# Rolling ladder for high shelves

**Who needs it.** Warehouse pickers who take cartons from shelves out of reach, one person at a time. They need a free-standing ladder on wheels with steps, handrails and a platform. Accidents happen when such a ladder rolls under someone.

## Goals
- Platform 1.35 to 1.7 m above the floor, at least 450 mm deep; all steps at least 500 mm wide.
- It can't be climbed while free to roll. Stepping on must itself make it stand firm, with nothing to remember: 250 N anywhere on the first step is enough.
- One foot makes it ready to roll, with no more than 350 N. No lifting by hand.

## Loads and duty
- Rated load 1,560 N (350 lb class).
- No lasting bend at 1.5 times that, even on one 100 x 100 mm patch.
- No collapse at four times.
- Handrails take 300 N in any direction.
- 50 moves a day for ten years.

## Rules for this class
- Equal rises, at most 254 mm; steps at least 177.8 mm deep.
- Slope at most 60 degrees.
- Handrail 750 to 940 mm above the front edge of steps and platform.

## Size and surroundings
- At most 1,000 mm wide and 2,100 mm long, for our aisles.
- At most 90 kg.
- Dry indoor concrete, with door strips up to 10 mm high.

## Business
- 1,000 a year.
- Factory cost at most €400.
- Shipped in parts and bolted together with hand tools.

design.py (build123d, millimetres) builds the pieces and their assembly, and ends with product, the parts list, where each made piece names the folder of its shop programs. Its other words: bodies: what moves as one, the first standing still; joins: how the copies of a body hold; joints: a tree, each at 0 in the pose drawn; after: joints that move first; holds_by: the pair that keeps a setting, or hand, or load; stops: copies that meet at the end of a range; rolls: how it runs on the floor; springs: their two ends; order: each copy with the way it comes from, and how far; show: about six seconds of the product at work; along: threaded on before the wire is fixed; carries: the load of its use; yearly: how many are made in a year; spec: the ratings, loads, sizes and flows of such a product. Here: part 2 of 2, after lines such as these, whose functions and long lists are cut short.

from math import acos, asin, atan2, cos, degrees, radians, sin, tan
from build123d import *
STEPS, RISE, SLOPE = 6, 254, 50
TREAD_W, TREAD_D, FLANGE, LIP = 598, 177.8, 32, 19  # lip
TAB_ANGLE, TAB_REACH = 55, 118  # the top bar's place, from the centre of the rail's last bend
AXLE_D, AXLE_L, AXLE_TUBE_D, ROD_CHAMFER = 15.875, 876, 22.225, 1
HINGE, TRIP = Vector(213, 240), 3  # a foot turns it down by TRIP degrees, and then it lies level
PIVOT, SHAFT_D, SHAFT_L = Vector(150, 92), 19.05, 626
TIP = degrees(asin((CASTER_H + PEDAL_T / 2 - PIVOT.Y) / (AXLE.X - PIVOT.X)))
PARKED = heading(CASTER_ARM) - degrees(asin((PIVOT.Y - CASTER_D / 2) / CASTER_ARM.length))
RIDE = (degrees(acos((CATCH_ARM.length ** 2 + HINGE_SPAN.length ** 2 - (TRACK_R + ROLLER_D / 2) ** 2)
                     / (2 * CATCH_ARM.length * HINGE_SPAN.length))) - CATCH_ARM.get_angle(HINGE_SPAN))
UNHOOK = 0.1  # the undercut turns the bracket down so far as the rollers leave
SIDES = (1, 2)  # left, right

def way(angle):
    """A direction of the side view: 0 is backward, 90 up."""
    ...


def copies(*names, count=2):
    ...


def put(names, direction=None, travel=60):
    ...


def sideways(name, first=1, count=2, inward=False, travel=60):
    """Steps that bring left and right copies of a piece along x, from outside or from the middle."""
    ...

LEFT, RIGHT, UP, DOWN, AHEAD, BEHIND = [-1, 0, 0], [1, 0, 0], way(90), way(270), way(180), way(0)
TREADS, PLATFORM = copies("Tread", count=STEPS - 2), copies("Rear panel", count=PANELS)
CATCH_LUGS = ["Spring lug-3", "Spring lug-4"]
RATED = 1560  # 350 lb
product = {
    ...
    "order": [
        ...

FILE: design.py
        {"group": "caster bracket", "steps": [
            put(["Pivot tube-1"]), *sideways("Notched plate", travel=120), put(copies("Pedal"), [0, -1, 0])]},
        {"group": "catch", "steps": [
            put(["Catch tube-1"]), put(copies("Roller arm"), BEHIND), put(CATCH_LUGS, AHEAD), *sideways("Catch link")]},
        {"group": "yellow tread", "steps": [put(["Lock tread-1"]), *sideways("End plate")]},

        {"group": "lock step", "steps": [
            put(["@yellow tread"]), {"put": ["@catch"], "path": [[v * LIP for v in way(-TRIP)], [v * 120 for v in way(270 - TRIP)]]}]},
        *[{"group": f"caster {side}", "steps": [put([f"Caster {part}-{side}" for part in ("stem", "fork", "wheel")])]} for side in SIDES],
        put(["@stair"]),
        put(["@lock step"], BEHIND, 400),
        *sideways("Hinge bush", inward=True, travel=25), *sideways("Hinge screw"), *sideways("Hinge nut", inward=True, travel=20),
        put(["@caster bracket"], DOWN, 250),
        put(["Pivot shaft-1"], RIGHT, SHAFT_L + 20), *sideways("Bushing"), put(copies("Shaft pin"), UP, 35),
        put(["Roller-1", "Roller stud-1"], RIGHT), put(["Roller-2", "Roller stud-2"], LEFT),
        *sideways("Stud washer", travel=15), *sideways("Stud nut", travel=15),
        put(copies("Spring"), DOWN),  # stretched onto the lugs with a spring hook
        put(["@caster 1"], [0, 0, -1]), put(["@caster 2"], [0, 0, -1]),
        put(copies("Stem washer"), [0, 0, 1], 25), put(copies("Stem nut"), [0, 0, 1], 25),
        put(["Tube plug-1", "Tube plug-2"], DOWN), put(copies("Foot cap"), DOWN), put(["Tube plug-3", "Tube plug-4"], BEHIND),
        put(["@coated rear frame"], BEHIND, 200),
        # The legs are bolted on finger tight, so that the ladder stands by itself; they are tightened once the rails are in.
        *sideways("Post plate"), *sideways("Bolt"), *sideways("Nut", inward=True, travel=20), put(copies("Base support"), DOWN, 200),
        *sideways("Base washer", count=4), *sideways("Base bolt", count=4), *sideways("Base nut", count=4, inward=True, travel=15),
        put(["Axle-1"], RIGHT, AXLE_L), *sideways("Wheel", travel=90), *sideways("Axle washer"), put(copies("Axle pin"), UP, 35),
        put(["@rail 1"], way(SLOPE + 90), 300), put(["@rail 2"], way(SLOPE + 90), 300),
        *sideways("Bolt", first=3, count=4), *sideways("Foot bolt", count=4), *sideways("Saddle bolt", count=4),
        *sideways("Nut", first=3, count=12, inward=True, travel=20),
        put(["@top bar"], way(TAB_ANGLE)), *sideways("Bar washer"), *sideways("Bar bolt"),
    ],
    "show": [
        {"move": {"roll": 300}, "seconds": 1.6},
        {"move": {"pedal": UNHOOK}, "seconds": 0.1},
        {"move": {"step": TRIP}, "seconds": 0.5},
        {"move": {"catch": RIDE - TRIP}, "seconds": 0.2},
        {"move": {"pedal": -PARKED, "settle": TIP}, "seconds": 0.8},
        {"move": {"pedal": UNHOOK, "settle": 0}, "seconds": 1},
        {"move": {"step": 0, "catch": 0}, "seconds": 0.3},
        {"move": {"pedal": 0}, "seconds": 0.1},
        {"move": {"roll": 600}, "seconds": 1.6},
    ],
    "carries": [{"on": [PLATFORM[1]], "newtons": RATED}],
    "spec": {"size": [876, 1840, 2294], "grams": 83000,
             "loads": [*[{"on": step, "newtons": RATED, "way": [0, 0, -1]} for step in ("Tread-3", "Lock tread-1")],
                       {"joint": "pedal", "newtons": 700}]},
}
